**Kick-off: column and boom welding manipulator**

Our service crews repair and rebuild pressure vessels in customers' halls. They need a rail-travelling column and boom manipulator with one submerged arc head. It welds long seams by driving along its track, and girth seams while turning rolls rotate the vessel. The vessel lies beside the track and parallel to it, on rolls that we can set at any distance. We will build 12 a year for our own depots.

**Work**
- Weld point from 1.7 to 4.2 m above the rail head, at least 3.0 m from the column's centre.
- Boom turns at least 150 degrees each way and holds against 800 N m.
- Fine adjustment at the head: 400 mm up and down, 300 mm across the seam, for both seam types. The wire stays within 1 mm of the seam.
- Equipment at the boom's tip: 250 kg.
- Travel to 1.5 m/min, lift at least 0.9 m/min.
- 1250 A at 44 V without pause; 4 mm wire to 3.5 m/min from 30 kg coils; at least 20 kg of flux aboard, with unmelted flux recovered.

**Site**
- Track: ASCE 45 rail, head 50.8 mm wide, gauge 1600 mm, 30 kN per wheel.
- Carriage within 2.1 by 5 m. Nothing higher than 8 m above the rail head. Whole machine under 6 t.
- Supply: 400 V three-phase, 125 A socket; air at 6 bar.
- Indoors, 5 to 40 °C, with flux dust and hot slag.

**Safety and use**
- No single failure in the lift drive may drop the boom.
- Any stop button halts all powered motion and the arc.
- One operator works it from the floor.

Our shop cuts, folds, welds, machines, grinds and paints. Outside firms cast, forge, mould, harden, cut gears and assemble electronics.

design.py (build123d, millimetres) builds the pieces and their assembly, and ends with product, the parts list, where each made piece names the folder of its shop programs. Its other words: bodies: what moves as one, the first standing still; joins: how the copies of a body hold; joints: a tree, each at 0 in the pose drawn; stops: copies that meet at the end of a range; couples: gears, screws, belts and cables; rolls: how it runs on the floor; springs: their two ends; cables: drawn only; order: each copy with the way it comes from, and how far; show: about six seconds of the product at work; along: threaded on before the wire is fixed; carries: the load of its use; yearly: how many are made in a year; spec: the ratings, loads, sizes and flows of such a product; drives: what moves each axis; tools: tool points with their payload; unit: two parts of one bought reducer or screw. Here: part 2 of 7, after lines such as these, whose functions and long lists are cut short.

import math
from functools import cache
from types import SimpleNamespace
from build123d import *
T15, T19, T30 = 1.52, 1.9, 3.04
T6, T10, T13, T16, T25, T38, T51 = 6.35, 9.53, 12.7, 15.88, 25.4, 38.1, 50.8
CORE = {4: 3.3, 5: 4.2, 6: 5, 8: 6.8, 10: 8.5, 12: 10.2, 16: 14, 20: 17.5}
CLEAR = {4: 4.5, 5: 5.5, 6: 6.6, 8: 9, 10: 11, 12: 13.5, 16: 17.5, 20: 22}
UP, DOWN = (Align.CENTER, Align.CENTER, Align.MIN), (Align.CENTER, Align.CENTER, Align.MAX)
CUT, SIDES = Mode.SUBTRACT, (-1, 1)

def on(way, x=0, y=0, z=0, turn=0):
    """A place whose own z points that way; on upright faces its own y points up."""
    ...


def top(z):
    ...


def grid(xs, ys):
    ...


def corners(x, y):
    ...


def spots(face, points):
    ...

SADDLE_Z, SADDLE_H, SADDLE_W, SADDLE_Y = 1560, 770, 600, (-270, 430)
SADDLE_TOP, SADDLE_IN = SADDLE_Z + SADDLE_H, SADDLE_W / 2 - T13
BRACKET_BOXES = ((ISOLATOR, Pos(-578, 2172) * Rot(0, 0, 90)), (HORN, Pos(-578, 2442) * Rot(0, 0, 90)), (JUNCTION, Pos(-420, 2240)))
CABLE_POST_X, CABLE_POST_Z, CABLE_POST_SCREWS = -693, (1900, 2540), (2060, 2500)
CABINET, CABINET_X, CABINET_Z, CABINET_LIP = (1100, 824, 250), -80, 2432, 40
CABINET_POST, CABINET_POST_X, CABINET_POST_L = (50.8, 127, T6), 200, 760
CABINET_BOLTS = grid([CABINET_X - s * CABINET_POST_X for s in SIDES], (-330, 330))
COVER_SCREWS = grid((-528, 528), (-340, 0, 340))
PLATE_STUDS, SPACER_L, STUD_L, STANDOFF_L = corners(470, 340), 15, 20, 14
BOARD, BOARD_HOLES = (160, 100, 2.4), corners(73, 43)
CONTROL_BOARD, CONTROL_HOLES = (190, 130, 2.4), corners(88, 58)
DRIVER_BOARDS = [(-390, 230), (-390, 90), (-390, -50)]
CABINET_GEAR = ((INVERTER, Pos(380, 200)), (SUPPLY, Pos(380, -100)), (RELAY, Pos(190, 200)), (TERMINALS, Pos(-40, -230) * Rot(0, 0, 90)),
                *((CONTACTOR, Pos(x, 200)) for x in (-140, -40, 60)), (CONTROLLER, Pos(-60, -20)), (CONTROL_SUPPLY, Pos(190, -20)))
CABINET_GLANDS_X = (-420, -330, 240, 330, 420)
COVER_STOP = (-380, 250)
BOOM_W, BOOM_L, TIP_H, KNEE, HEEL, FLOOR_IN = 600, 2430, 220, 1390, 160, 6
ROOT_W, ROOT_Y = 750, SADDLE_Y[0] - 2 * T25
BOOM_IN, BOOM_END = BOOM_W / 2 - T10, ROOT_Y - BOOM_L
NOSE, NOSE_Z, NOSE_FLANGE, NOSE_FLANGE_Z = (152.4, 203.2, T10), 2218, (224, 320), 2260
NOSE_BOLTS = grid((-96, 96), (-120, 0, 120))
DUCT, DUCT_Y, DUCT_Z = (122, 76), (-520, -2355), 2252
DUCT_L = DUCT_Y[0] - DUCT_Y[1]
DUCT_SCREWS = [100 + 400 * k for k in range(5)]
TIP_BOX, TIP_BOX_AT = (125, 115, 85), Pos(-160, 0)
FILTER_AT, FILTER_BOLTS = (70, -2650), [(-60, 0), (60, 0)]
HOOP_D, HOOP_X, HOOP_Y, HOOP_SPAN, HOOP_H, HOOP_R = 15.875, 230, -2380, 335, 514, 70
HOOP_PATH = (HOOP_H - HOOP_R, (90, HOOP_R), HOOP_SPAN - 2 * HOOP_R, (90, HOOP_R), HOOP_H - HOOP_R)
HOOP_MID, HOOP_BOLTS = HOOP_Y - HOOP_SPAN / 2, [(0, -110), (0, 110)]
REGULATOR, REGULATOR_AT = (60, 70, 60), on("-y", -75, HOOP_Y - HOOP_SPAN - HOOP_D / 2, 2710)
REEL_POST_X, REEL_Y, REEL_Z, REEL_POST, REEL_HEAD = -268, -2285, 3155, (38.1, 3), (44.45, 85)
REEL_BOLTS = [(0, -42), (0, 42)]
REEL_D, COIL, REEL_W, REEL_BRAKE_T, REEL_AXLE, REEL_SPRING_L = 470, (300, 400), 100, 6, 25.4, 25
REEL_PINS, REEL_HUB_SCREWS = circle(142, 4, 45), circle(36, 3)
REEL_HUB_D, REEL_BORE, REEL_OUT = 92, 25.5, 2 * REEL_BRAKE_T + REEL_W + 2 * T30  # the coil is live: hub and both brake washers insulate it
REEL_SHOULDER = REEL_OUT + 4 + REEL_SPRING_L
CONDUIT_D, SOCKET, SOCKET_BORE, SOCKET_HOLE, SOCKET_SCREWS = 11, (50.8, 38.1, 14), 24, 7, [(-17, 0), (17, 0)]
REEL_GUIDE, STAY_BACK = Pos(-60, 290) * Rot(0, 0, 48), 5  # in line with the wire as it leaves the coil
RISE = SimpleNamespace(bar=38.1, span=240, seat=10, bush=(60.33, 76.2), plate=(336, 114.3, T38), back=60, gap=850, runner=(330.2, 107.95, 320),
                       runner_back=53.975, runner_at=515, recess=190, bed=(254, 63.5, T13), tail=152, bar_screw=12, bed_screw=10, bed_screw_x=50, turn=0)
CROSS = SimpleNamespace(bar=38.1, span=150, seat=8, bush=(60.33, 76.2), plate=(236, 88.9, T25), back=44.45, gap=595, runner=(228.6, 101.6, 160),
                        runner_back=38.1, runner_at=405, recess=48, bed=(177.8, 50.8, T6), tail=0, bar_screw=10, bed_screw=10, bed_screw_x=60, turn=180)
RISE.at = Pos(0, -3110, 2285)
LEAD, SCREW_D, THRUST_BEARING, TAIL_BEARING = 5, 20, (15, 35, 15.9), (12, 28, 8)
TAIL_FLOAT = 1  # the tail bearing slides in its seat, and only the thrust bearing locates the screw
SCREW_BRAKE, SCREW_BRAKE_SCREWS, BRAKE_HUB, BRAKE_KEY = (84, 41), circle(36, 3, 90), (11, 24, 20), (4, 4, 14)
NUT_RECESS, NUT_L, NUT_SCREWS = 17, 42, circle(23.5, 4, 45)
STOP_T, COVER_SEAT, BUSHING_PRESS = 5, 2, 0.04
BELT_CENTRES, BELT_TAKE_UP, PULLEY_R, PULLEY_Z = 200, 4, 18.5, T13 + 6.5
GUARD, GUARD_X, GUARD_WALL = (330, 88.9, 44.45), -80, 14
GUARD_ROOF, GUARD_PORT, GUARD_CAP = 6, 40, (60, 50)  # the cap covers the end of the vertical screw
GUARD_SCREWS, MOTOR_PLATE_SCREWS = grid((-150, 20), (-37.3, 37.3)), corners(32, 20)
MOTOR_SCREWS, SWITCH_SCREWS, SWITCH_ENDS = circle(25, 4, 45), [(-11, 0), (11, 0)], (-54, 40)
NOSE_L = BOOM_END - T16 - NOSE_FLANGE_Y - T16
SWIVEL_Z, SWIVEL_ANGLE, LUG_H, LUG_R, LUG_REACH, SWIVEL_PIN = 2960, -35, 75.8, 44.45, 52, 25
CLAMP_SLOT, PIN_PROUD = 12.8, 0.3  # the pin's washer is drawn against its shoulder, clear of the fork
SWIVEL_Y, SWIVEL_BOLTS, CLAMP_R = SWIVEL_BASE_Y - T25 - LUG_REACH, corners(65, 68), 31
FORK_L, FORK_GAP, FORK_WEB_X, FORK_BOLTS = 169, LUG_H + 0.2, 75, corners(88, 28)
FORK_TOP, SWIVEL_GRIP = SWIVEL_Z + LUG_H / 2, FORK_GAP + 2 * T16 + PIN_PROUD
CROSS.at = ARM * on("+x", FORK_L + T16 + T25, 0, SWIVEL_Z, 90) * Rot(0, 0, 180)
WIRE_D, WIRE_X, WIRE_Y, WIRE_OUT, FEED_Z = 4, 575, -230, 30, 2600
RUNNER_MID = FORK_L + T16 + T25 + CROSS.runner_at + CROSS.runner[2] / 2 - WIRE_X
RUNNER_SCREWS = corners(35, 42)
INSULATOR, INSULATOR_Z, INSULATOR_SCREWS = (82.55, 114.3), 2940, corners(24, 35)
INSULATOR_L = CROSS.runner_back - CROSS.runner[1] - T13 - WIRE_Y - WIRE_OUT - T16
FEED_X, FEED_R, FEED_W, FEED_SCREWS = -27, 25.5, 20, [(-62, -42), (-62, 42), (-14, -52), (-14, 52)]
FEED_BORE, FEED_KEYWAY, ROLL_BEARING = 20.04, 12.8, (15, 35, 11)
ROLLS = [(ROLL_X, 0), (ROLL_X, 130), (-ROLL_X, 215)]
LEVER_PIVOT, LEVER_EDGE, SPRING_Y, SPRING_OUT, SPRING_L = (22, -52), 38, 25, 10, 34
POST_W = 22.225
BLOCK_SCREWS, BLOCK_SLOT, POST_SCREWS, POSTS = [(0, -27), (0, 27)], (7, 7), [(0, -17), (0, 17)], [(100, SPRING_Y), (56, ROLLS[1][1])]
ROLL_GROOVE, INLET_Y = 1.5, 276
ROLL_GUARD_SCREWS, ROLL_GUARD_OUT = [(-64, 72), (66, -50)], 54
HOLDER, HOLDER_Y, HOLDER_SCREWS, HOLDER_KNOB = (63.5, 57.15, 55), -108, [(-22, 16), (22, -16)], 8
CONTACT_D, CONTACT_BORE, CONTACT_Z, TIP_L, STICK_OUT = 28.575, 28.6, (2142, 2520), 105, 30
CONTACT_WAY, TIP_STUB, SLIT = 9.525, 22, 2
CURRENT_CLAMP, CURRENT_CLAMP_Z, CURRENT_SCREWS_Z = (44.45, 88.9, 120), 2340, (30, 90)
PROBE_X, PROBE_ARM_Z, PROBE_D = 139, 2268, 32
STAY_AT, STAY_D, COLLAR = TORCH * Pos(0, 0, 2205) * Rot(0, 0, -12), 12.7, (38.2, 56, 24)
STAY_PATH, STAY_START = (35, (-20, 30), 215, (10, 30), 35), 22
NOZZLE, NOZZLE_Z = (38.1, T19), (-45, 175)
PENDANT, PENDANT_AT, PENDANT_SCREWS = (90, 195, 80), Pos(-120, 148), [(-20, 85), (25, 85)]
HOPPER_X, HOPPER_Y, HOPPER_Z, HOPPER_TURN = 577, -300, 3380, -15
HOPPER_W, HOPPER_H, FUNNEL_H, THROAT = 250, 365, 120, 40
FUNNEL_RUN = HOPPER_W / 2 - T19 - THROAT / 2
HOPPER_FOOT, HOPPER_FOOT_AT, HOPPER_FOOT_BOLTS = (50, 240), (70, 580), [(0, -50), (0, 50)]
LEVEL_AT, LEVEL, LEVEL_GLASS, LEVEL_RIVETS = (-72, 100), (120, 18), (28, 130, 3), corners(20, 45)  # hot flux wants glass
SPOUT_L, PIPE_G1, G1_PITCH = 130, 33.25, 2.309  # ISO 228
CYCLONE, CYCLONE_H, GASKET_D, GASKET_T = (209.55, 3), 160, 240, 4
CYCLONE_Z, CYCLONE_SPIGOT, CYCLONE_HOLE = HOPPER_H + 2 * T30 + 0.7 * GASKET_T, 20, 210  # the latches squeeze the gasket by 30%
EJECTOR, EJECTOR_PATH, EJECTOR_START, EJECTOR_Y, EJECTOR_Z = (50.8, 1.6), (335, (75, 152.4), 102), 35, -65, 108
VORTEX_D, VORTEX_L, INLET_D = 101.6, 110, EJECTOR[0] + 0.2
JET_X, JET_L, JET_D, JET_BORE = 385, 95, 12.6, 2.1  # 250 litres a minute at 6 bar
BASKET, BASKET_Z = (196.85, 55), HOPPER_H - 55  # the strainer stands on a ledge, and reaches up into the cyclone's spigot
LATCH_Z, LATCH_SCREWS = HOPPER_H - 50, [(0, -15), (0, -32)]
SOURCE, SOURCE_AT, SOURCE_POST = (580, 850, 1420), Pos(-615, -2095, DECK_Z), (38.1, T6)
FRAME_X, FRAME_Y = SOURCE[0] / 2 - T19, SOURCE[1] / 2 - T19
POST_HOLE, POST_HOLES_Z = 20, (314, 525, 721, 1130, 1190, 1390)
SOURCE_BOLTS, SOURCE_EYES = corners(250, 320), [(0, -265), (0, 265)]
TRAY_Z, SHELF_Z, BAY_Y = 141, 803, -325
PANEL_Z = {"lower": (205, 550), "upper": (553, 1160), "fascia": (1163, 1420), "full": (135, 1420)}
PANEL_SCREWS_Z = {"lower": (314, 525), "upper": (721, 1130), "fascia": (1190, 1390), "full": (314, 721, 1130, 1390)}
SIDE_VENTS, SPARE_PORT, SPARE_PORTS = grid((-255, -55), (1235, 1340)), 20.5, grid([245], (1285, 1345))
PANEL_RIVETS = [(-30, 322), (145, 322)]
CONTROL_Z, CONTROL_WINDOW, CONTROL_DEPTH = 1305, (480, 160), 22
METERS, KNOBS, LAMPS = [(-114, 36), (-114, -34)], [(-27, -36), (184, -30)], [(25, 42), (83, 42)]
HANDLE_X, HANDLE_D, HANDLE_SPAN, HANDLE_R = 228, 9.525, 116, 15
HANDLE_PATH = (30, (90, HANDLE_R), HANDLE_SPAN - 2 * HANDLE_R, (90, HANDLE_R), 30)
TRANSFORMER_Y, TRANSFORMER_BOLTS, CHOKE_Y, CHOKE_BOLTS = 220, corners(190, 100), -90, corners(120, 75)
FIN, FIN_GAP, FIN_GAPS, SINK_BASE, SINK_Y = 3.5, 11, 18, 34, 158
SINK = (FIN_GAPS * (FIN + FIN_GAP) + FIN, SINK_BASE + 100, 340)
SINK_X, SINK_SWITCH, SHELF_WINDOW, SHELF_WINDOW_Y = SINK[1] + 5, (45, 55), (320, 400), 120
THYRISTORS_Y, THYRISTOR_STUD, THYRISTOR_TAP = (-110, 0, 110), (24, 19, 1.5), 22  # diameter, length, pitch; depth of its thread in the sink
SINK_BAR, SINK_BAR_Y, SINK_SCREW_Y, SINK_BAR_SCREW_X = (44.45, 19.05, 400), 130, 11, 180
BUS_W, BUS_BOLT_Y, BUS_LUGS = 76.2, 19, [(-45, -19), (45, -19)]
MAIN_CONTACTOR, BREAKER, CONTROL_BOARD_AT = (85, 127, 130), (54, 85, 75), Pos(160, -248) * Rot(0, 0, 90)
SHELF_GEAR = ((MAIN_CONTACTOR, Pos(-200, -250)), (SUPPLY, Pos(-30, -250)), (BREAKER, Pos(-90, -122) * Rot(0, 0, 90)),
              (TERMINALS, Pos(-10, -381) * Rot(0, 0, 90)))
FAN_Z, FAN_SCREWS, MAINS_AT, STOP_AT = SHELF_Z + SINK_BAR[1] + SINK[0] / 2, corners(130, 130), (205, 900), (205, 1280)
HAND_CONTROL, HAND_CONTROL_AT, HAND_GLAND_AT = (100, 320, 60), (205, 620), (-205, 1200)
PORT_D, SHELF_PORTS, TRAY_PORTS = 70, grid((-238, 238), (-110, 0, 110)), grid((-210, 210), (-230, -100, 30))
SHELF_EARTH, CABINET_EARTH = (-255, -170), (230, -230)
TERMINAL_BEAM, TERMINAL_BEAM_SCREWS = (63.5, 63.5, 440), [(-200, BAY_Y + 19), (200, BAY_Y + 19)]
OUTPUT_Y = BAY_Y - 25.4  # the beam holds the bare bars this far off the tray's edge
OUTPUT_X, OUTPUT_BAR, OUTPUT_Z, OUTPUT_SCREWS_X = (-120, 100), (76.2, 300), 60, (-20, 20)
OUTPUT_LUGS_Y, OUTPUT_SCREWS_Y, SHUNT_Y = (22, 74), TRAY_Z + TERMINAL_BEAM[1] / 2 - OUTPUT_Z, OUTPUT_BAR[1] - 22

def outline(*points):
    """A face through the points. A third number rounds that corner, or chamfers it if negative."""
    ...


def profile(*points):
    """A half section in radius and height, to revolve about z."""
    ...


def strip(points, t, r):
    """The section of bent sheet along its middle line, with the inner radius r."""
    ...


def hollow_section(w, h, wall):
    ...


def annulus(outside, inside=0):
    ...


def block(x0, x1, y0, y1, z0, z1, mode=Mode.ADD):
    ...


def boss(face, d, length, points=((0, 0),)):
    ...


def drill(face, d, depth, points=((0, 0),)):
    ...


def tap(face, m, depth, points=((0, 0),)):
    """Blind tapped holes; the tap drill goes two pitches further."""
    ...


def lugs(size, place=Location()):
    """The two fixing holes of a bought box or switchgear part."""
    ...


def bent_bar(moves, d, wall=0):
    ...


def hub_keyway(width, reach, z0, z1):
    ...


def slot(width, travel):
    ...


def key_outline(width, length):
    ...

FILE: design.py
def make_switch_bracket():
    with BuildPart() as p:
        edge = CABLE_POST_X - 19
        extrude(outline((-SADDLE_W / 2, 2120), (-SADDLE_W / 2, 2330), (-345, 2345, 10), (-478, 2345, 10), (-478, 2540, 10), (edge, 2540, 10), (edge, 2015, 10),
                        (-478, 2015, 10), (-478, 2120, 10)), T6)
        drill(top(T6), 5, T6, [hole for size, place in BRACKET_BOXES for hole in lugs(size, place)])
        drill(top(T6), 6, T6, [(CABLE_POST_X, z) for z in CABLE_POST_SCREWS])
    return p.part


def make_cable_post():
    with BuildPart() as p:
        block(-19.05, 19.05, *CABLE_POST_Z, 0, 9.525)
        drill(top(9.525), CLEAR[6], 9.525, [(0, z) for z in CABLE_POST_SCREWS])
    return p.part


# Control cabinet: x across, y up, z from its back to its cover

def make_cabinet_post():
    with BuildPart() as p:
        extrude(hollow_section(*CABINET_POST), CABINET_POST_L / 2, both=True)
        drill(on("+y", 0, CABINET_POST[1] / 2), 8, CABINET_POST[2], [(0, z) for _, z in CABINET_BOLTS[:2]])
    return p.part


def make_cabinet_shell():
    x, z = (CABINET[0] - T19) / 2, CABINET[2] - T19 / 2
    lip = CABINET[0] / 2 - CABINET_LIP
    with BuildPart() as p:
        extrude(Plane.XZ * strip([(-lip, z), (-x, z), (-x, T19 / 2), (x, T19 / 2), (x, z), (lip, z)], T19, T19), CABINET[1] / 2, both=True)
        drill(top(T19), CLEAR[8], T19, CABINET_BOLTS)
        drill(top(CABINET[2]), 8.7, T19, COVER_SCREWS)
    return p.part


def make_cabinet_end(glands):
    with BuildPart() as p:
        with BuildSketch():
            RectangleRounded(CABINET[0], CABINET[2], 2 * T19)
        extrude(amount=T19)
        if glands:
            drill(top(T19), 40.5, T19, [(x, 0) for x in CABINET_GLANDS_X])
    return p.part


def make_cabinet_cover():
    y = CABINET[1] / 2 + 1.5 * T19 + 1
    with BuildPart() as p:
        extrude(Plane.YZ * strip([(-y, -18), (-y, T19 / 2), (y, T19 / 2), (y, -18)], T19, T19), CABINET[0] / 2, both=True)
        drill(top(T19), CLEAR[6], T19, COVER_SCREWS)
        drill(top(T19), 22.5, T19, [COVER_STOP])
        with BuildSketch():
            with Locations((330, -250), (330, 250)):
                with GridLocations(0, 16, 1, 7):
                    SlotOverall(150, 6)
        extrude(amount=T19, mode=CUT)
    return p.part


def make_plate_stud():
    """Welded to the cabinet's back; the mounting plate hangs on it."""
    with BuildPart() as p:
        revolve(profile((0, 0), (19.05 / 2, 0), (19.05 / 2, SPACER_L, -0.5), (3.2, SPACER_L), (3.2, SPACER_L + 3), (4, SPACER_L + 3), (4, SPACER_L + STUD_L, -1), (0, SPACER_L + STUD_L)), Axis.Z)
    return p.part


def make_mounting_plate():
    with BuildPart() as p:
        with BuildSketch():
            RectangleRounded(1000, 740, 10)
        extrude(amount=T6)
        drill(top(T6), CLEAR[10], T6, PLATE_STUDS)
        drill(top(T6), 5, T6, [hole for size, place in CABINET_GEAR for hole in lugs(size, place)])
        drill(top(T6), 6, T6, [CABINET_EARTH])
        for board in spots(top(T6), DRIVER_BOARDS):
            drill(board, 7.1, T6, BOARD_HOLES)
    return p.part


def make_board(size, holes):
    with BuildPart() as p:
        Box(*size, align=UP)
        drill(top(size[2]), 4.3, size[2], holes)
    return p.part


# Boom: drawn from the top of its root, x forward

def make_boom_web(duct):
    with BuildPart() as p:
        extrude(outline((0, -T10), (BOOM_L, -T10), (BOOM_L, -TIP_H), (KNEE, -TIP_H, 20), (HEEL, -SADDLE_H, 20), (0, -SADDLE_H)), T10)
        if duct:
            drill(top(T10), 6, T10, [(ROOT_Y - DUCT_Y[0] + x, DUCT_Z - SADDLE_TOP) for x in DUCT_SCREWS])
    return p.part


def make_boom_top():
    with BuildPart() as p:
        block(-BOOM_W / 2, BOOM_W / 2, -BOOM_L, 0, 0, T10)
        for s in SIDES:
            drill(top(T10) * Pos(s * HOOP_X, HOOP_MID - ROOT_Y), 8, T10, HOOP_BOLTS)
        drill(top(T10) * Pos(REEL_POST_X, REEL_Y - ROOT_Y), 8, T10, REEL_BOLTS)
    return p.part


def make_boom_floor():
    up = FLOOR_IN + T10 / 2
    with BuildPart() as p:
        extrude(strip([(0, up - SADDLE_H), (HEEL, up - SADDLE_H), (KNEE, up - TIP_H), (BOOM_L, up - TIP_H)], T10, 15), BOOM_IN, both=True)
        drill(on("-y", ROOT_Y - FILTER_AT[1], FLOOR_IN - TIP_H, -FILTER_AT[0], 90), 8, T10, FILTER_BOLTS)
    return p.part


def make_diaphragm(height):
    with BuildPart() as p:
        extrude(outline((-BOOM_IN, 0, -20), (BOOM_IN, 0, -20), (BOOM_IN, -height, -20), (-BOOM_IN, -height, -20)), T6)
        with BuildSketch():
            with Locations((0, -height / 2)):
                RectangleRounded(2 * BOOM_IN - 180, height - 120, 30)
        extrude(amount=T6, mode=CUT)
    return p.part


def make_boom_end():
    with BuildPart() as p:
        Box(BOOM_W, TIP_H, T16, align=UP)
        drill(top(T16), 60, T16)
        tap(top(T16), 5, 10, lugs(TIP_BOX, TIP_BOX_AT))
    return p.part


def make_boom_nose():
    with BuildPart() as p:
        extrude(hollow_section(*NOSE), NOSE_L)
    return p.part


def make_nose_flange():
    with BuildPart() as p:
        with BuildSketch():
            RectangleRounded(*NOSE_FLANGE, 10)
        extrude(amount=T16)
        drill(top(T16), CLEAR[12], T16, NOSE_BOLTS)
        drill(top(T16), 24, T16, [(s * RISE.bed_screw_x, RISE.at.position.Z - T38 / 2 - NOSE_FLANGE_Z) for s in SIDES])  # room for the bed's screws
    return p.part


def make_duct():
    """Along x, its back on z = 0."""
    y = (DUCT[0] - T19) / 2
    with BuildPart() as p:
        extrude(Plane.YZ * strip([(-y, DUCT[1]), (-y, T19 / 2), (y, T19 / 2), (y, DUCT[1])], T19, T19), DUCT_L)
        drill(top(T19), CLEAR[6], T19, [(x, 0) for x in DUCT_SCREWS])
        drill(on("-y", 0, -DUCT[0] / 2, DUCT[1] - 12), 3.8, DUCT[0], [(x + 40, 0) for x in DUCT_SCREWS[::2]])
    return p.part


def make_duct_lid():
    y, z = (DUCT[0] + T19) / 2 + 0.05, DUCT[1] + 2.5
    with BuildPart() as p:
        extrude(Plane.YZ * strip([(-y, z - 26), (-y, z), (y, z), (y, z - 26)], T19, T19), DUCT_L)
        drill(on("-y", 0, -DUCT[0], DUCT[1] - 12), CLEAR[5], 2 * DUCT[0], [(x + 40, 0) for x in DUCT_SCREWS[::2]])
    return p.part


def make_hoop():
    with BuildPart() as p:
        bent_bar(HOOP_PATH, HOOP_D)
    return p.part


def make_foot(width, length, t, bolts):
    with BuildPart() as p:
        with BuildSketch():
            RectangleRounded(width, length, 6)
        extrude(amount=t)
        drill(top(t), CLEAR[8], t, bolts)
    return p.part


def make_hoop_rail():
    with BuildPart() as p:
        Cylinder(HOOP_D / 2, 2 * HOOP_X - HOOP_D, align=UP)
    return p.part


def make_regulator_plate():
    with BuildPart() as p:
        with BuildSketch():
            RectangleRounded(70, 140, 6)
        extrude(amount=T6)
        drill(top(T6), 5, T6, lugs(REGULATOR))
    return p.part


# Wire reel

def make_reel_post():
    with BuildPart() as p:
        extrude(annulus(REEL_POST[0], REEL_POST[0] - 2 * REEL_POST[1]), REEL_Z - REEL_HEAD[0] / 2 - SADDLE_TOP - T13)
        drill(on("+x", REEL_POST[0] / 2, 0, 40), 3.4, REEL_POST[1] + 1)
    return p.part


def make_reel_head():
    with BuildPart() as p:
        Box(REEL_HEAD[0], REEL_HEAD[0], REEL_HEAD[1], align=DOWN)
        drill(top(0), REEL_BORE, REEL_HEAD[1])
    return p.part


def make_reel_axle():
    """Bright bar, welded in the head. The nut is drawn against its shoulder, which sets the brake's spring."""
    r, neck, step, end = REEL_AXLE / 2, WASHER[24][0] / 2 - 0.1, REEL_OUT - REEL_BRAKE_T / 2, REEL_SHOULDER + 36
    with BuildPart() as p:
        revolve(profile((0, -REEL_HEAD[1]), (r, -REEL_HEAD[1], -1), (r, step - 1), (neck, step), (neck, REEL_SHOULDER, -0.3), (8, REEL_SHOULDER), (8, REEL_SHOULDER + 5),
                        (10, REEL_SHOULDER + 5), (10, end, -1.5), (0, end)), Axis.Z)
    return p.part


def make_reel_flange(outer):
    """The outer one comes off over the hub, the spring and the nut when the coil is changed."""
    with BuildPart() as p:
        extrude(annulus(REEL_D, REEL_HUB_D + 0.5 if outer else REEL_AXLE + 10), T30)
        drill(top(T30), CLEAR[6], T30, REEL_PINS if outer else REEL_PINS + REEL_HUB_SCREWS)
    return p.part


def make_reel_hub():
    with BuildPart() as p:
        revolve(profile((REEL_BORE / 2, 0, -1), (REEL_HUB_D / 2, 0, -1), (REEL_HUB_D / 2, REEL_W + T30, -1), (REEL_BORE / 2, REEL_W + T30, -1)), Axis.Z)
        tap(on("-z"), 6, 16, REEL_HUB_SCREWS)
    return p.part


def make_reel_pin():
    with BuildPart() as p:
        Cylinder(HOOP_D / 2, REEL_W, align=UP)
        tap(top(REEL_W), 6, 16)
        tap(on("-z"), 6, 16)
    return p.part


def make_conduit_stay():
    pad = [(*tuple((REEL_GUIDE * Pos(x, y)).position)[:2], 6) for x, y in ((30, -20), (30, 20), (-30, 20), (-30, -20))]
    with BuildPart() as p:
        extrude(outline((-19, REEL_HEAD[0] / 2), (19, REEL_HEAD[0] / 2), *pad), T10)
        drill(top(T10) * REEL_GUIDE, 6, T10, SOCKET_SCREWS)
    return p.part


def make_conduit_socket(out):
    """The conduit comes in from +y, that far out from the foot; it ends in a cone and is pinched by a set screw."""
    width, length, over = SOCKET
    r = CONDUIT_D / 2 + 0.1
    with BuildPart() as p:
        Box(width, length, out + over, align=UP)
        mouth = on("+y", 0, length / 2, out)
        drill(mouth, 2 * r, SOCKET_BORE)
        with Locations(mouth * on("-z", z=-SOCKET_BORE)):
            Cone(r, 0, r / math.tan(math.radians(59)), align=UP, mode=CUT)
        drill(mouth, SOCKET_HOLE, length)
        drill(top(out + over), SOCKET_HOLE, out + over, SOCKET_SCREWS)
        drill(top(out + over), 6, over, [(0, (length - SOCKET_BORE) / 2)])
    return p.part


# Slides; s is RISE or CROSS

def bars(s):
    return [(side * s.span / 2, 0) for side in SIDES]


def bed_screws(s):
    return [(side * s.bed_screw_x, 0) for side in SIDES]


def switch_face(s):
    return on("+x", s.plate[0] / 2, 0, s.plate[2] / 2) if s is RISE else on("-x", -s.plate[0] / 2, 0, s.plate[2] / 2)


def make_end_plate(s, driven):
    """The drive plate has its inner face at z = 0, the foot plate on top."""
    length, width, t = s.plate
    inner, outer = (on("-z"), top(t)) if driven else (top(t), on("-z"))
    with BuildPart() as p:
        block(-length / 2, length / 2, s.back - width, s.back, 0, t)
        drill(inner, s.bar + 0.04, s.seat, bars(s))
        drill(outer, CLEAR[s.bar_screw], t, bars(s))
        drill(outer, 1.5 * s.bar_screw + 3, s.bar_screw + 1, bars(s))
        if driven:
            drill(outer, THRUST_BEARING[1], THRUST_BEARING[2])
            drill(outer, 29, t)
            tap(outer, 6, 13, MOTOR_PLATE_SCREWS)
        else:
            drill(inner, TAIL_BEARING[1], TAIL_BEARING[2] + TAIL_FLOAT)
            drill(inner, 23, t)
            drill(inner, 48.5, COVER_SEAT)
        if s is CROSS and not driven:
            drill(outer, 10, t, FORK_BOLTS)
        if s is RISE and not driven:
            tap(outer, 4, 12, SCREW_BRAKE_SCREWS)
        tap(on("+y", 0, s.back, t / 2), s.bed_screw, 2 * s.bed_screw + 1, bed_screws(s))
        tap(switch_face(s), 5, 10, SWITCH_SCREWS)
    return p.part


def make_bed(s):
    """A channel for the vertical slide. The cross slide's is a closed section, as it stands out from one end and the head twists it."""
    width, depth, wall = s.bed
    t = s.plate[2]
    with BuildPart() as p:
        if s is RISE:
            block(-width / 2, width / 2, 0, depth, -t - s.tail, s.gap + t)
            block(wall - width / 2, width / 2 - wall, wall, depth, -t - s.tail, s.gap + t, CUT)
            drill(on("-y", z=NOSE_FLANGE_Z - s.at.position.Z), 12, wall, NOSE_BOLTS)
        else:
            extrude(Pos(0, depth / 2, -t) * hollow_section(*s.bed), s.gap + 2 * t)
        for z in (-t / 2, s.gap + t / 2):
            drill(on("-y", z=z), CLEAR[s.bed_screw], wall, bed_screws(s))
            if s is CROSS:
                drill(on("+y", 0, depth, z), 17, wall, bed_screws(s))  # lets the screws' heads in
    return p.part


def make_guide_bar(s):
    length = s.gap + 2 * s.seat
    with BuildPart() as p:
        Cylinder(s.bar / 2, length, align=UP)
        tap(top(length), s.bar_screw, 2 * s.bar_screw + 2)
        tap(on("-z"), s.bar_screw, 2 * s.bar_screw + 2)
    return p.part


def make_runner(s):
    width, depth, length = s.runner
    front = on("-y", 0, s.runner_back - depth, length / 2)
    with BuildPart() as p:
        block(-width / 2, width / 2, s.runner_back - depth, s.runner_back, 0, length)
        drill(top(length), round(s.bar + 4), length, bars(s))
        for end in (top(length), on("-z")):
            drill(end, s.bush[0] - BUSHING_PRESS, s.bush[1], bars(s))
        drill(top(length), 24, length)
        drill(top(length), 36.04, NUT_RECESS + NUT_L + 1)
        drill(top(length), 60, NUT_RECESS)
        tap(top(length - NUT_RECESS), 6, 14, NUT_SCREWS)
        drill(on("-z"), 50, s.recess)  # takes the screw's cover
        if s is RISE:
            tap(front, 12, 24, SWIVEL_BOLTS)
        else:
            tap(front, 8, 20, [(y, x) for x, y in RUNNER_SCREWS])
    return p.part


def guard_outline(inset=0):
    with BuildSketch() as shape:
        with Locations((GUARD_X, 0)):
            RectangleRounded(GUARD[0] - 2 * inset, GUARD[1] - 2 * inset, 24 - inset)
    return shape.sketch


def motor_plate_blank():
    with BuildSketch() as blank:
        add(guard_outline())
        Circle(15, mode=CUT)
        with Locations((-BELT_CENTRES, 0)):
            SlotCenterToCenter(BELT_TAKE_UP, 32.5, mode=CUT)
    return blank.sketch


def motor_slots():
    return [Pos(x - BELT_CENTRES, y) * slot(CLEAR[5], BELT_TAKE_UP) for x, y in MOTOR_SCREWS]


def make_motor_plate():
    """The motor slides in its slots to tension the belt."""
    with BuildPart() as p:
        extrude(motor_plate_blank(), T13)
        drill(top(T13), CLEAR[6], T13, MOTOR_PLATE_SCREWS)
        drill(top(T13), 5, T13, GUARD_SCREWS)
        for shape in motor_slots():
            extrude(shape, T13, mode=CUT)
    return p.part


def make_belt_guard(port):
    with BuildPart() as p:
        extrude(guard_outline(), GUARD[2])
        extrude(guard_outline(GUARD_WALL), GUARD[2] - GUARD_ROOF, mode=CUT)
        drill(top(GUARD[2]), CLEAR[5], GUARD[2], GUARD_SCREWS)
        if port:
            drill(top(GUARD[2]), GUARD_PORT, GUARD_ROOF)
    return p.part


# Swivel

def make_swivel_base():
    with BuildPart() as p:
        with BuildSketch():
            RectangleRounded(180, 186, 15)
        extrude(amount=T25)
        drill(top(T25), CLEAR[12], T25, SWIVEL_BOLTS)
    return p.part


def make_swivel_lug():
    with BuildPart() as p:
        extrude(outline((-LUG_R, LUG_REACH), (-LUG_R, -LUG_R, LUG_R), (LUG_R, -LUG_R, LUG_R), (LUG_R, LUG_REACH)), LUG_H)
        drill(top(LUG_H), SWIVEL_PIN, LUG_H)
        tap(top(LUG_H), 10, 26, [(0, CLAMP_R)])
    return p.part


def make_fork_plate(slotted):
    with BuildPart() as p:
        extrude(outline((FORK_L, -LUG_R), (FORK_L, LUG_R), (-LUG_R, LUG_R, LUG_R), (-LUG_R, -LUG_R, LUG_R)), T16)
        drill(top(T16), SWIVEL_PIN, T16)
        if slotted:
            with BuildSketch():
                short = math.degrees((CLAMP_SLOT - 10) / 2 / CLAMP_R)
                SlotArc(CenterArc((0, 0), CLAMP_R, 90 + short, 90 - 2 * short, mode=Mode.PRIVATE), CLAMP_SLOT)
            extrude(amount=T16, mode=CUT)
    return p.part


def make_fork_web():
    with BuildPart() as p:
        block(FORK_WEB_X, FORK_L, -FORK_GAP, 0, 0, T13)
    return p.part


def make_fork_post():
    with BuildPart() as p:
        Cylinder(HOOP_D / 2, FORK_GAP, align=UP)
    return p.part


def make_fork_flange():
    with BuildPart() as p:
        with BuildSketch():
            RectangleRounded(*CROSS.plate[:2], 5)
        extrude(amount=T16)
        drill(top(T16), CLEAR[10], T16, FORK_BOLTS)
    return p.part


def make_swivel_pin():
    r, grip = SWIVEL_PIN / 2 - 0.03, SWIVEL_GRIP
    with BuildPart() as p:
        revolve(profile((0, 10), (18, 10, -1), (18, 0), (r, 0), (r, -grip, -0.3), (8, -grip), (8, -grip - 5), (10, -grip - 5), (10, -grip - 36, -1.5), (0, -grip - 36)), Axis.Z)
    return p.part


# Welding head

def make_head_plate():
    """Carries the head, and with its cranked arm the hopper."""
    x, w = HOPPER_FOOT_AT[0], HOPPER_FOOT[0] / 2
    with BuildPart() as p:
        extrude(outline((-45, -105, 8), (190, -105, 8), (190, 281, 15), (x + w, 376, 15), (x + w, 710, 8), (x - w, 710, 8), (x - w, 345, 15), (135, 255, 15),
                        (135, 118, 10), (-45, 118, 8)), T13)
        drill(top(T13) * Pos(RUNNER_MID, 0), CLEAR[8], T13, RUNNER_SCREWS)
        drill(top(T13) * Pos(0, INSULATOR_Z - SWIVEL_Z), CLEAR[10], T13, INSULATOR_SCREWS)
        drill(top(T13) * Pos(*HOPPER_FOOT_AT), CLEAR[10], T13, HOPPER_FOOT_BOLTS)
        drill(top(T13), 8, T13, PENDANT_SCREWS)
    return p.part


def make_insulator():
    with BuildPart() as p:
        Box(*INSULATOR, INSULATOR_L, align=UP)
        tap(top(INSULATOR_L), 10, 30, INSULATOR_SCREWS)
        tap(on("-z"), 10, 30, INSULATOR_SCREWS)
    return p.part


def make_feed_plate():
    with BuildPart() as p:
        extrude(outline((-80, -138, 10), (45, -138, 10), (115, -60, 10), (115, 60, 10), (72, 95, 10), (72, 170, 10), (45, 200, 10), (45, 398, 10), (-45, 398, 10),
                        (-45, 120, 10), (-80, 85, 10)), T16)
        face = top(T16)
        drill(face, 32, T16, [(FEED_X, 0)])
        drill(face, CLEAR[8], T16, FEED_SCREWS)
        drill(face * Pos(0, INSULATOR_Z - FEED_Z), CLEAR[10], T16, INSULATOR_SCREWS)
        drill(face, 10, T16, [LEVER_PIVOT])
        drill(face, 6, T16, ROLL_GUARD_SCREWS)
        drill(face * Pos(0, HOLDER_Y), 8, T16, HOLDER_SCREWS)
        for roll in spots(face, ROLLS[1:]):
            drill(roll, 6, T16, BLOCK_SCREWS)
        for post in spots(face, POSTS):
            drill(post, 6, T16, POST_SCREWS)
        drill(face * Pos(0, INLET_Y), 6, T16, SOCKET_SCREWS)
    return p.part


def make_feed_roll():
    """Its rim is knurled, so that the edges of the groove bite the wire."""
    groove, mid = 2.65, FEED_W / 2
    with BuildPart() as p:
        revolve(profile((FEED_BORE / 2, 0, -0.5), (FEED_R, 0, -1), (FEED_R, mid - groove / 2), (FEED_R - 1.5, mid - groove / 2), (FEED_R - 1.5, mid + groove / 2),
                        (FEED_R, mid + groove / 2), (FEED_R, FEED_W, -1), (FEED_BORE / 2, FEED_W, -0.5)), Axis.Z)
        hub_keyway(6, FEED_KEYWAY, 0, FEED_W)
    return p.part


def make_pressure_lever():
    with BuildPart() as p:
        extrude(outline((5, LEVER_PIVOT[1] - 18, 14), (LEVER_EDGE, LEVER_PIVOT[1] - 18, 14), (LEVER_EDGE, SPRING_Y + 18, 5), (5, SPRING_Y + 18, 14)), T16)
        drill(top(T16), 16, T16, [LEVER_PIVOT])
        drill(top(T16), 10, T16, ROLLS[:1])
        tap(on("+x", LEVER_EDGE, SPRING_Y, SPRING_OUT), 5, 12)
    return p.part


def make_flanged_bush(seat, length, flange, t, bore):
    """The flange lies under z = 0, the seat above."""
    with BuildPart() as p:
        revolve(profile((bore / 2, -t), (flange / 2, -t, -0.5), (flange / 2, 0), (seat / 2, 0), (seat / 2, length, -0.5), (bore / 2, length)), Axis.Z)
    return p.part


def make_roll_block():
    with BuildPart() as p:
        with BuildSketch():
            RectangleRounded(38, 78, 4)
            with Locations(*BLOCK_SCREWS):
                add(slot(*BLOCK_SLOT), mode=CUT)
        extrude(amount=T13)
        drill(top(T13), 10, T13)
    return p.part


def make_screw_post():
    with BuildPart() as p:
        Box(POST_W, 50, 25.4, align=UP)
        drill(top(25.4), CLEAR[6], 25.4, POST_SCREWS)
        drill(on("+x", POST_W / 2, 0, SPRING_OUT), 10, POST_W)
    return p.part


def make_spring_seat():
    """Its stem ends the lever's travel."""
    with BuildPart() as p:
        revolve(profile((0, -8), (9.5, -8, -0.5), (9.5, 0), (5.5, 0), (5.5, SPRING_L - 7.7, -0.5), (0, SPRING_L - 7.7)), Axis.Z)
        drill(on("-z", z=-8), 10.5, 4)
    return p.part


def make_roll_guard():
    with BuildPart() as p:
        extrude(outline((-78, -70, 10), (80, -70, 10), (80, 20, 10), (45, 86, 10), (-78, 86, 10)), T19)
        drill(top(T19), CLEAR[6], T19, ROLL_GUARD_SCREWS)
    return p.part


def make_torch_holder():
    """About the wire, which runs along z; the feed plate lies at +y."""
    width, depth, height = HOLDER
    with BuildPart() as p:
        block(-width / 2, width / 2, WIRE_OUT - depth, WIRE_OUT, -height / 2, height / 2)
        drill(top(height / 2), CONTACT_BORE, height)
        drill(on("-y", 0, WIRE_OUT - depth), CLEAR[8], depth, HOLDER_SCREWS)
        drill(on("+x", width / 2, 0, HOLDER_KNOB), 10, width / 2)
    return p.part


def make_contact_tube():
    with BuildPart() as p:
        extrude(annulus(CONTACT_D, CONTACT_WAY), CONTACT_Z[1] - CONTACT_Z[0])
        tap(on("-z"), 16, TIP_STUB + 5)
    return p.part


def make_contact_tip():
    with BuildPart() as p:
        revolve(profile((0, TIP_STUB), (8, TIP_STUB, -1.5), (8, 4), (6.7, 4), (6.7, 0), (17, 0, -1), (17, 30 - TIP_L), (8, -TIP_L), (0, -TIP_L)), Axis.Z)
        drill(top(TIP_STUB), WIRE_D + 0.3, TIP_L + TIP_STUB)
        drill(top(TIP_STUB), 9, 89)
    return p.part


def make_current_clamp():
    width, depth, height = CURRENT_CLAMP
    with BuildPart() as p:
        block(-width / 2, width / 2, -42, depth - 42, 0, height)
        drill(top(height), CONTACT_BORE, height)
        block(-SLIT / 2, SLIT / 2, -42, 0, 0, height, CUT)
        side = on("+x", width / 2)
        drill(side, 8, width, [(-29, z) for z in CURRENT_SCREWS_Z])
        drill(side, CLEAR[8], width / 2, [(-29, z) for z in CURRENT_SCREWS_Z])
        drill(side, 12, width, [(31, z) for z in CURRENT_SCREWS_Z])
    return p.part


def make_probe_arm():
    with BuildPart() as p:
        block(-34, PROBE_X + 34, -22.225, 22.225, 0, 25.4)
        drill(top(25.4), CONTACT_BORE, 25.4)
        drill(top(25.4), PROBE_D + 0.1, 25.4, [(PROBE_X, 0)])
        drill(on("-x", -34, 0, 12.7), 8, 34)
        drill(on("+x", PROBE_X + 34, 0, 12.7), 8, 34)
    return p.part


def make_stay_collar():
    bore, outside, height = COLLAR
    with BuildPart() as p:
        revolve(profile((bore / 2, -height / 2, -0.5), (outside / 2, -height / 2, -1), (outside / 2, height / 2, -1), (bore / 2, height / 2, -0.5)), Axis.Z)
        drill(on("+x", outside / 2), STAY_D + 0.1, outside / 2)
        drill(on("-x", -outside / 2), 8, outside / 2)
    return p.part


def make_nozzle_stay():
    with BuildPart() as p:
        bent_bar(STAY_PATH, STAY_D)
    return p.part


def make_flux_nozzle():
    """The bell at the foot of the nozzle tube."""
    bore = NOZZLE[0] / 2 - NOZZLE[1]
    with BuildPart() as p:
        revolve(profile((14, 20), (bore - 0.15, 20, -1), (bore - 0.15, 0), (NOZZLE[0] / 2, 0), (28, -52), (28, -60), (25, -60), (14, -5)), Axis.Z)
    return p.part


def make_pendant_bracket():
    x, y, _ = PENDANT_AT.position
    with BuildPart() as p:
        extrude(outline((42, 68, 6), (42, 102, 6), (x + 20, 102, 6), (x + 20, y + 122, 6), (x - 20, y + 122, 6), (x - 20, y - 122, 6), (x + 20, y - 122, 6), (x + 20, 68, 6)), T6)
        drill(top(T6), CLEAR[8], T6, PENDANT_SCREWS)
        drill(top(T6), 5, T6, lugs(PENDANT, PENDANT_AT))
    return p.part


# Hopper and flux recovery

def make_hopper_half(front):
    x = (HOPPER_W - T19) / 2
    with BuildPart() as p:
        extrude(strip([(-x, 0), (-x, -x), (x, -x), (x, 0)], T19, T19), HOPPER_H)
        if front:
            window = on("-y", LEVEL_AT[0], -HOPPER_W / 2, LEVEL_AT[1])
            extrude(window * key_outline(*LEVEL[::-1]), -T19, mode=CUT)
            drill(window, 4.2, T19, LEVEL_RIVETS)
        drill(on("+x", HOPPER_W / 2, -20, LATCH_Z), 3.8, T19, LATCH_SCREWS)
    return p.part


def make_funnel_side():
    """From the middle of its upper inner edge."""
    w, slant = HOPPER_W / 2 - T19, math.hypot(FUNNEL_RUN, FUNNEL_H)
    with BuildPart() as p:
        extrude(outline((-w, 0), (w, 0), (THROAT / 2, -slant), (-THROAT / 2, -slant)), T19)
    return p.part


def make_hopper_lid():
    with BuildPart() as p:
        with BuildSketch():
            RectangleRounded(HOPPER_W, HOPPER_W, 2 * T19)
        extrude(amount=T30)
        drill(top(T30), CYCLONE_HOLE, T30)
    return p.part


def make_spout():
    """It ends in a G1 pipe thread."""
    with BuildPart() as p:
        revolve(profile((12.5, 0, -6), (30, 0), (30, -4), (22, -12), (22, 22 - SPOUT_L, -1), (15, 22 - SPOUT_L), (15, 17 - SPOUT_L), (PIPE_G1 / 2, 17 - SPOUT_L),
                        (PIPE_G1 / 2, -SPOUT_L, -1.5), (12.5, -SPOUT_L)), Axis.Z)
    return p.part


def make_hopper_foot():
    with BuildPart() as p:
        Box(*HOPPER_FOOT, T13, align=UP)
        drill(top(T13), 10, T13, HOPPER_FOOT_BOLTS)
    return p.part


def make_hopper_lug():
    """Lies level between the foot and the hopper's slanting back, from the hopper's axis."""
    mid, turn = WIRE_X + HOPPER_FOOT_AT[0] - HOPPER_X, math.radians(-HOPPER_TURN)
    foot = CROSS.runner_back - CROSS.runner[1] - 2 * T13 - HOPPER_Y
    with BuildPart() as p:
        extrude(outline((mid - 23, foot), (mid + 23, foot), *((x, (HOPPER_W / 2 - x * math.sin(turn)) / math.cos(turn)) for x in (mid + 60, mid - 90))), T6)
    return p.part


def make_level_frame(spacer):
    """The spacer round the glass, or the frame over it."""
    t = T30 if spacer else T19
    with BuildPart() as p:
        with BuildSketch():
            RectangleRounded(54, LEVEL[0] + 30, 22)
        extrude(amount=t)
        if spacer:
            Box(LEVEL_GLASS[0] + 0.6, LEVEL_GLASS[1] + 0.6, t, align=UP, mode=CUT)
        else:
            extrude(key_outline(*LEVEL[::-1]), t, mode=CUT)
        drill(top(t), 4.2, t, LEVEL_RIVETS)
    return p.part


def make_hopper_ledge():
    with BuildPart() as p:
        with BuildSketch():
            RectangleRounded(HOPPER_W - 2 * T19 - 0.1, HOPPER_W - 2 * T19 - 0.1, 2 * T19)
        extrude(amount=T19)
        drill(top(T19), BASKET[0] - 16, T19)
    return p.part


def make_strainer():
    """The floor of a basket that is lifted out and emptied of slag once the recovery unit is unlatched."""
    with BuildPart() as p:
        with BuildSketch():
            Circle(BASKET[0] / 2)
            for row in range(-7, 8):
                with Locations((0, 12 * row)):
                    SlotOverall(2 * round(math.sqrt(89 ** 2 - (12 * row) ** 2)), 4, mode=CUT)
        extrude(amount=T19)
    return p.part


def make_strainer_grip():
    """A rod across the basket."""
    with BuildPart() as p:
        Cylinder(T6 / 2, BASKET[0] - 2 * T19 - 0.2)
    return p.part


def make_cyclone():
    with BuildPart() as p:
        extrude(top(CYCLONE_H) * annulus(CYCLONE[0], CYCLONE[0] - 2 * CYCLONE[1]), -CYCLONE_H - CYCLONE_SPIGOT)
        drill(on("-x", -CYCLONE[0] / 2, EJECTOR_Y, EJECTOR_Z), INLET_D, CYCLONE[0] / 2 - EJECTOR_START + 2)
    return p.part


def make_ejector():
    with BuildPart() as p:
        bent_bar(EJECTOR_PATH, *EJECTOR)
        drill(on("+x", JET_X + JET_L), JET_D + 0.1, JET_L)
    return p.part


def make_air_jet():
    """Blows along the ejector toward the cyclone; its tail takes the air valve."""
    with BuildPart() as p:
        revolve(profile((0, 0), (3, 0), (JET_D / 2, 14), (JET_D / 2, JET_L - 24), (9.5, JET_L - 24), (9.5, JET_L, -1), (0, JET_L)), Axis.Z)
        drill(top(JET_L), 12, 15)
        drill(top(JET_L), CORE[12], 19)
        drill(top(JET_L), 8.2, JET_L - 15)
        drill(top(JET_L), JET_BORE, JET_L)
    return p.part


# Power source: from the middle of its foot

def panel_screws(kind, half):
    return grid((POST_HOLE - half, half - POST_HOLE), PANEL_SCREWS_Z[kind])

def make_source_base():
    with BuildPart() as p:
        with BuildSketch():
            Rectangle(2 * FRAME_X, 2 * FRAME_Y)
            RectangleRounded(2 * FRAME_X - 130, 2 * FRAME_Y - 90, 20, mode=CUT)
        extrude(amount=T6)
        drill(top(T6), CLEAR[10], T6, SOURCE_BOLTS)
    return p.part


def make_source_post():
    leg, wall = SOURCE_POST
    with BuildPart() as p:
        block(0, leg, 0, leg, T6, SOURCE[2] - T10)
        block(wall, leg, wall, leg, T6, SOURCE[2] - T10, CUT)
        for face in (on("-y", POST_HOLE), on("-x", 0, POST_HOLE)):
            drill(face, 6, wall, [(0, z) for z in POST_HOLES_Z])
    return p.part


def make_source_roof():
    with BuildPart() as p:
        Box(2 * FRAME_X, 2 * FRAME_Y, T10, align=UP)
        drill(top(T10), CLEAR[20], T10, SOURCE_EYES)
    return p.part


def make_source_tray():
    x, y = FRAME_X - SOURCE_POST[1], FRAME_Y - SOURCE_POST[1]
    with BuildPart() as p:
        extrude(outline((-x, -y), (45 - x, -y), (45 - x, BAY_Y, 10), (x - 45, BAY_Y, 10), (x - 45, -y), (x, -y), (x, y), (-x, y)), T13)
        drill(top(T13) * Pos(0, TRANSFORMER_Y), CLEAR[12], T13, TRANSFORMER_BOLTS)
        drill(top(T13) * Pos(0, CHOKE_Y), CLEAR[12], T13, CHOKE_BOLTS)
        drill(top(T13), CLEAR[8], T13, TERMINAL_BEAM_SCREWS)
        drill(top(T13), PORT_D, T13, TRAY_PORTS)  # air and cables
    return p.part


def make_source_shelf():
    with BuildPart() as p:
        Box(2 * (FRAME_X - SOURCE_POST[1]), 2 * (FRAME_Y - SOURCE_POST[1]), T6, align=UP)
        with BuildSketch():
            with Locations((0, SHELF_WINDOW_Y)):
                RectangleRounded(*SHELF_WINDOW, 15)
        extrude(amount=T6, mode=CUT)
        drill(top(T6), PORT_D, T6, SHELF_PORTS)  # air and cables
        drill(top(T6), 6, T6, [SHELF_EARTH])
        drill(top(T6) * Pos(0, SINK_Y), 6, T6, corners(SINK_BAR_SCREW_X, SINK_BAR_Y))
        drill(top(T6), 5, T6, [hole for size, place in SHELF_GEAR for hole in lugs(size, place)])
        drill(top(T6) * CONTROL_BOARD_AT, 7.1, T6, CONTROL_HOLES)
    return p.part


def make_side_panel():
    with BuildPart() as p:
        block(-FRAME_Y, FRAME_Y, *PANEL_Z["full"], 0, T19)
        drill(top(T19), CLEAR[6], T19, panel_screws("full", FRAME_Y))
        drill(top(T19), SPARE_PORT, T19, SPARE_PORTS)
        with BuildSketch():
            with Locations(*SIDE_VENTS):
                with GridLocations(0, 12, 1, 7):
                    SlotOverall(190, 6)
        extrude(amount=T19, mode=CUT)
    return p.part


def make_end_panel(kind):
    """The front's lower and upper panel and its fascia, or the full panel at the back."""
    with BuildPart() as p:
        block(-SOURCE[0] / 2, SOURCE[0] / 2, *PANEL_Z[kind], 0, T19)
        drill(top(T19), CLEAR[6], T19, panel_screws(kind, FRAME_X))
        if kind == "lower":
            drill(top(T19), 6.2, T19, PANEL_RIVETS)
        if kind == "fascia":
            with BuildSketch():
                with Locations((0, CONTROL_Z)):
                    RectangleRounded(*CONTROL_WINDOW, 5)
            extrude(amount=T19, mode=CUT)
        if kind == "full":
            with BuildSketch():
                with Locations((0, FAN_Z), (0, 450)):
                    with GridLocations(0, 14, 1, 18):
                        SlotOverall(240, 10)
            extrude(amount=T19, mode=CUT)
            drill(top(T19) * Pos(0, FAN_Z), CLEAR[6], T19, FAN_SCREWS)
            drill(top(T19), 50.5, T19, [MAINS_AT])
            drill(top(T19), 22.5, T19, [STOP_AT])
            drill(top(T19), 25.5, T19, [HAND_GLAND_AT])
    return p.part


def make_control_panel():
    """A shallow tray behind the fascia, with its face on z = 0."""
    y, rim = CONTROL_WINDOW[1] / 2 + 2, CONTROL_DEPTH - T19 / 2
    with BuildPart() as p:
        extrude(Plane.YZ * strip([(-y - 20, rim), (-y, rim), (-y, -T19 / 2), (y, -T19 / 2), (y, rim), (y + 20, rim)], T19, T19), CONTROL_WINDOW[0] / 2 + 4, both=True)
        drill(top(0), 40.5, T19, METERS)
        drill(top(0), 22.5, T19, KNOBS + LAMPS)
        drill(top(0), CLEAR[5], T19, corners(HANDLE_X, HANDLE_SPAN / 2))
    return p.part


def make_handle():
    with BuildPart() as p:
        bent_bar(HANDLE_PATH, HANDLE_D)
        tap(on("-x"), 5, 12, [(0, 0), (-HANDLE_SPAN, 0)])
    return p.part


def make_heat_sink():
    """An extrusion along z, standing on its edge with x up: the thyristors are screwed into its base at y = 0, and the fins lie behind."""
    height, depth, length = SINK
    with BuildPart() as p:
        with BuildSketch():
            Rectangle(height, depth, align=(Align.CENTER, Align.MAX))
            with Locations((0, -SINK_BASE)):
                with GridLocations(FIN + FIN_GAP, 0, FIN_GAPS, 1):
                    Rectangle(FIN_GAP, depth, align=(Align.CENTER, Align.MAX), mode=CUT)
        extrude(amount=length / 2, both=True)
        d, _, pitch = THYRISTOR_STUD
        drill(on("+y"), d, THYRISTOR_TAP, [(0, z) for z in THYRISTORS_Y])
        drill(on("+y"), d - pitch, THYRISTOR_TAP + 2 * pitch, [(0, z) for z in THYRISTORS_Y])
        tap(on("+y"), 5, 10, [SINK_SWITCH])
        tap(on("-x", -height / 2, -SINK_BASE / 2), 6, 16, [(0, s * SINK_BAR_Y + k * SINK_SCREW_Y) for s in SIDES for k in SIDES])
        tap(on("+x", height / 2, -SINK_BASE / 2), 12, 26, [(0, s * (length / 2 - BUS_BOLT_Y)) for s in SIDES])
    return p.part


def bus_bolts():
    return [(s * (SINK_X - SINK_BASE / 2), BUS_BOLT_Y) for s in SIDES]


def make_bus_bar():
    """Lies across the front ends of both heat sinks, and takes the two leads to the choke."""
    with BuildPart() as p:
        Box(2 * SINK_X, BUS_W, T13, align=UP)
        drill(top(T13), CLEAR[12], T13, bus_bolts())
        drill(top(T13), 12, T13, BUS_LUGS)
    return p.part


def sink_screws():
    return corners(SINK_X - SINK_BASE / 2, SINK_SCREW_Y)


def make_sink_bar():
    with BuildPart() as p:
        Box(SINK_BAR[2], *SINK_BAR[:2], align=UP)
        drill(top(SINK_BAR[1]), CLEAR[6], SINK_BAR[1], sink_screws() + [(s * SINK_BAR_SCREW_X, 0) for s in SIDES])
    return p.part


def make_terminal_beam():
    depth, height, length = TERMINAL_BEAM
    with BuildPart() as p:
        block(-length / 2, length / 2, 0, depth, 0, height)
        tap(on("-z"), 8, 22, [(x, OUTPUT_Y - y) for x, y in TERMINAL_BEAM_SCREWS])
        tap(on("-y", z=height / 2), 8, 22, [(x + k, 0) for x in OUTPUT_X for k in OUTPUT_SCREWS_X])
    return p.part


def make_output_bar():
    with BuildPart() as p:
        block(-OUTPUT_BAR[0] / 2, OUTPUT_BAR[0] / 2, 0, OUTPUT_BAR[1], 0, T13)
        drill(top(T13), CLEAR[8], T13, [(x, OUTPUT_SCREWS_Y) for x in OUTPUT_SCREWS_X])
        drill(top(T13), 12, T13, [(0, y) for y in (*OUTPUT_LUGS_Y, SHUNT_Y)])
    return p.part


# Standard parts

HEX = {6: (10, 4, 5.2), 8: (13, 5.3, 6.8), 10: (16, 6.4, 8.4), 12: (18, 7.5, 10.8), 16: (24, 10, 14.8), 20: (30, 12.5, 18)}  # flats, head, nut
SOCKET_HEAD = {4: (7, 3), 5: (8.5, 4), 6: (10, 5), 8: (13, 6), 10: (16, 8), 12: (18, 10), 16: (24, 14), 20: (30, 17)}  # head, key
WASHER = {6: (6.4, 12, 1.6), 8: (8.4, 16, 1.6), 10: (10.5, 20, 2), 12: (13, 24, 2.5), 16: (17, 30, 3), 24: (25, 44, 4)}
HEAVY_WASHER = (21, 44, 8)


def hexagon(flats, z0, z1, mode=Mode.ADD):
    with BuildSketch(Plane.XY.offset(z0)) as shape:
        RegularPolygon(flats / 2, 6, major_radius=False)
    extrude(shape.sketch, z1 - z0, mode=mode)


def shank(m, length, *head):
    revolve(profile((0, -length), (m / 2, -length, -0.6), (m / 2, 0), *(head or [(0, 0)])), Axis.Z)


@cache
def make_hex_bolt(m, length):
    with BuildPart() as p:
        shank(m, length)
        hexagon(HEX[m][0], 0, HEX[m][1])
    return p.part


@cache
def make_cap_screw(m, length):
    head, key = SOCKET_HEAD[m]
    with BuildPart() as p:
        shank(m, length, (head / 2, 0), (head / 2, m, -m / 10), (0, m))
        hexagon(key, 0.45 * m, m, CUT)
    return p.part


@cache
def make_button_screw(m, length):
    with BuildPart() as p:
        shank(m, length, (0.875 * m, 0), (0.875 * m, 0.12 * m), (0.7 * m, 0.38 * m), (0.38 * m, 0.55 * m), (0, 0.55 * m))
        hexagon(round(0.62 * m), 0.2 * m, m, CUT)
    return p.part


@cache
def make_set_screw(m, length):
    with BuildPart() as p:
        shank(m, length)
        hexagon(m / 2, -0.49 * m, 0, CUT)
    return p.part


@cache
def make_tapping_screw(d, length):
    with BuildPart() as p:
        revolve(profile((0, -length), (0.5, -length), (d / 2, 0.8 * d - length), (d / 2, 0), (0.95 * d, 0), (0.95 * d, 0.83 * d, -1.5), (0, 0.83 * d)), Axis.Z)
    return p.part


@cache
def make_rivet(d, grip):
    with BuildPart() as p:
        head = [(d / 2, 0), (0.875 * d, 0), (0.6 * d, 0.42 * d), (0, 0.6 * d)]
        revolve(profile(*head, *[(r, -grip - z) for r, z in head[::-1]]), Axis.Z)
    return p.part


@cache
def make_nut(m, flats=0, height=0):
    with BuildPart() as p:
        hexagon(flats or HEX[m][0], 0, height or HEX[m][2])
        drill(top(m), m, m)
    return p.part


def make_nylon_nut(m):
    with BuildPart() as p:
        hexagon(HEX[m][0], 0, HEX[m][2])
        boss(top(0), 1.2 * m + 2, 1.2 * m)
        drill(top(1.2 * m), m, 1.2 * m)
    return p.part


@cache
def make_ring(inside, outside, width):
    """Washers, standoffs, ball bushings, slotted nuts and the wire coil."""
    with BuildPart() as p:
        extrude(annulus(outside, inside), width)
    return p.part


@cache
def make_pin(d, length):
    with BuildPart() as p:
        revolve(profile((0, 0), (d / 2, 0, -d / 10), (d / 2, length, -d / 10), (0, length)), Axis.Z)
    return p.part


@cache
def make_clinch_nut():
    with BuildPart() as p:
        revolve(profile((3, -0.9), (4.35, -0.9), (4.35, 0), (5.5, 0), (5.5, 4), (3, 4)), Axis.Z)
    return p.part


@cache
def make_key(width, height, length):
    with BuildPart() as p:
        extrude(key_outline(width, length), height)
    return p.part


@cache
def make_bearing_ring(size, outer):
    bore, outside, width = size
    split = bore + 0.32 * (outside - bore)
    with BuildPart() as p:
        if outer:
            revolve(profile((split / 2 + 0.05, 0), (outside / 2, 0, -0.3), (outside / 2, width, -0.3), (split / 2 + 0.05, width)), Axis.Z)
        else:
            revolve(profile((bore / 2, 0, -0.5), (split / 2, 0), (split / 2, width), (bore / 2, width, -0.5)), Axis.Z)
    return p.part


def make_guide_roller():
    """The outer ring of a ball bearing, with a groove that keeps the wire on it."""
    bore, floor, width = ROLL_BEARING
    split, rim, mid = (bore + 0.32 * (floor - bore)) / 2 + 0.05, floor / 2 + ROLL_GROOVE, width / 2
    with BuildPart() as p:
        revolve(profile((split, 0), (rim, 0, -0.3), (rim, mid - 2.5), (floor / 2, mid - 1), (floor / 2, mid + 1), (rim, mid + 2.5), (rim, width, -0.3), (split, width)), Axis.Z)
    return p.part


@cache
def make_grease_nipple():
    with BuildPart() as p:
        shank(6, 5.5, (2.5, 0), (2.5, 6), (3.25, 7.5), (2.2, 10), (0, 10))
        hexagon(7, 0, 3)
    return p.part


@cache
def make_wing_screw():
    with BuildPart() as p:
        shank(6, 16, (6.5, 0), (5, 8), (0, 8))
        extrude(Plane.XZ * outline((-5, 2), (5, 2), (16, 8, 3), (15, 16, 3), (3, 8), (-3, 8), (-15, 16, 3), (-16, 8, 3)), 1.2, both=True)
    return p.part
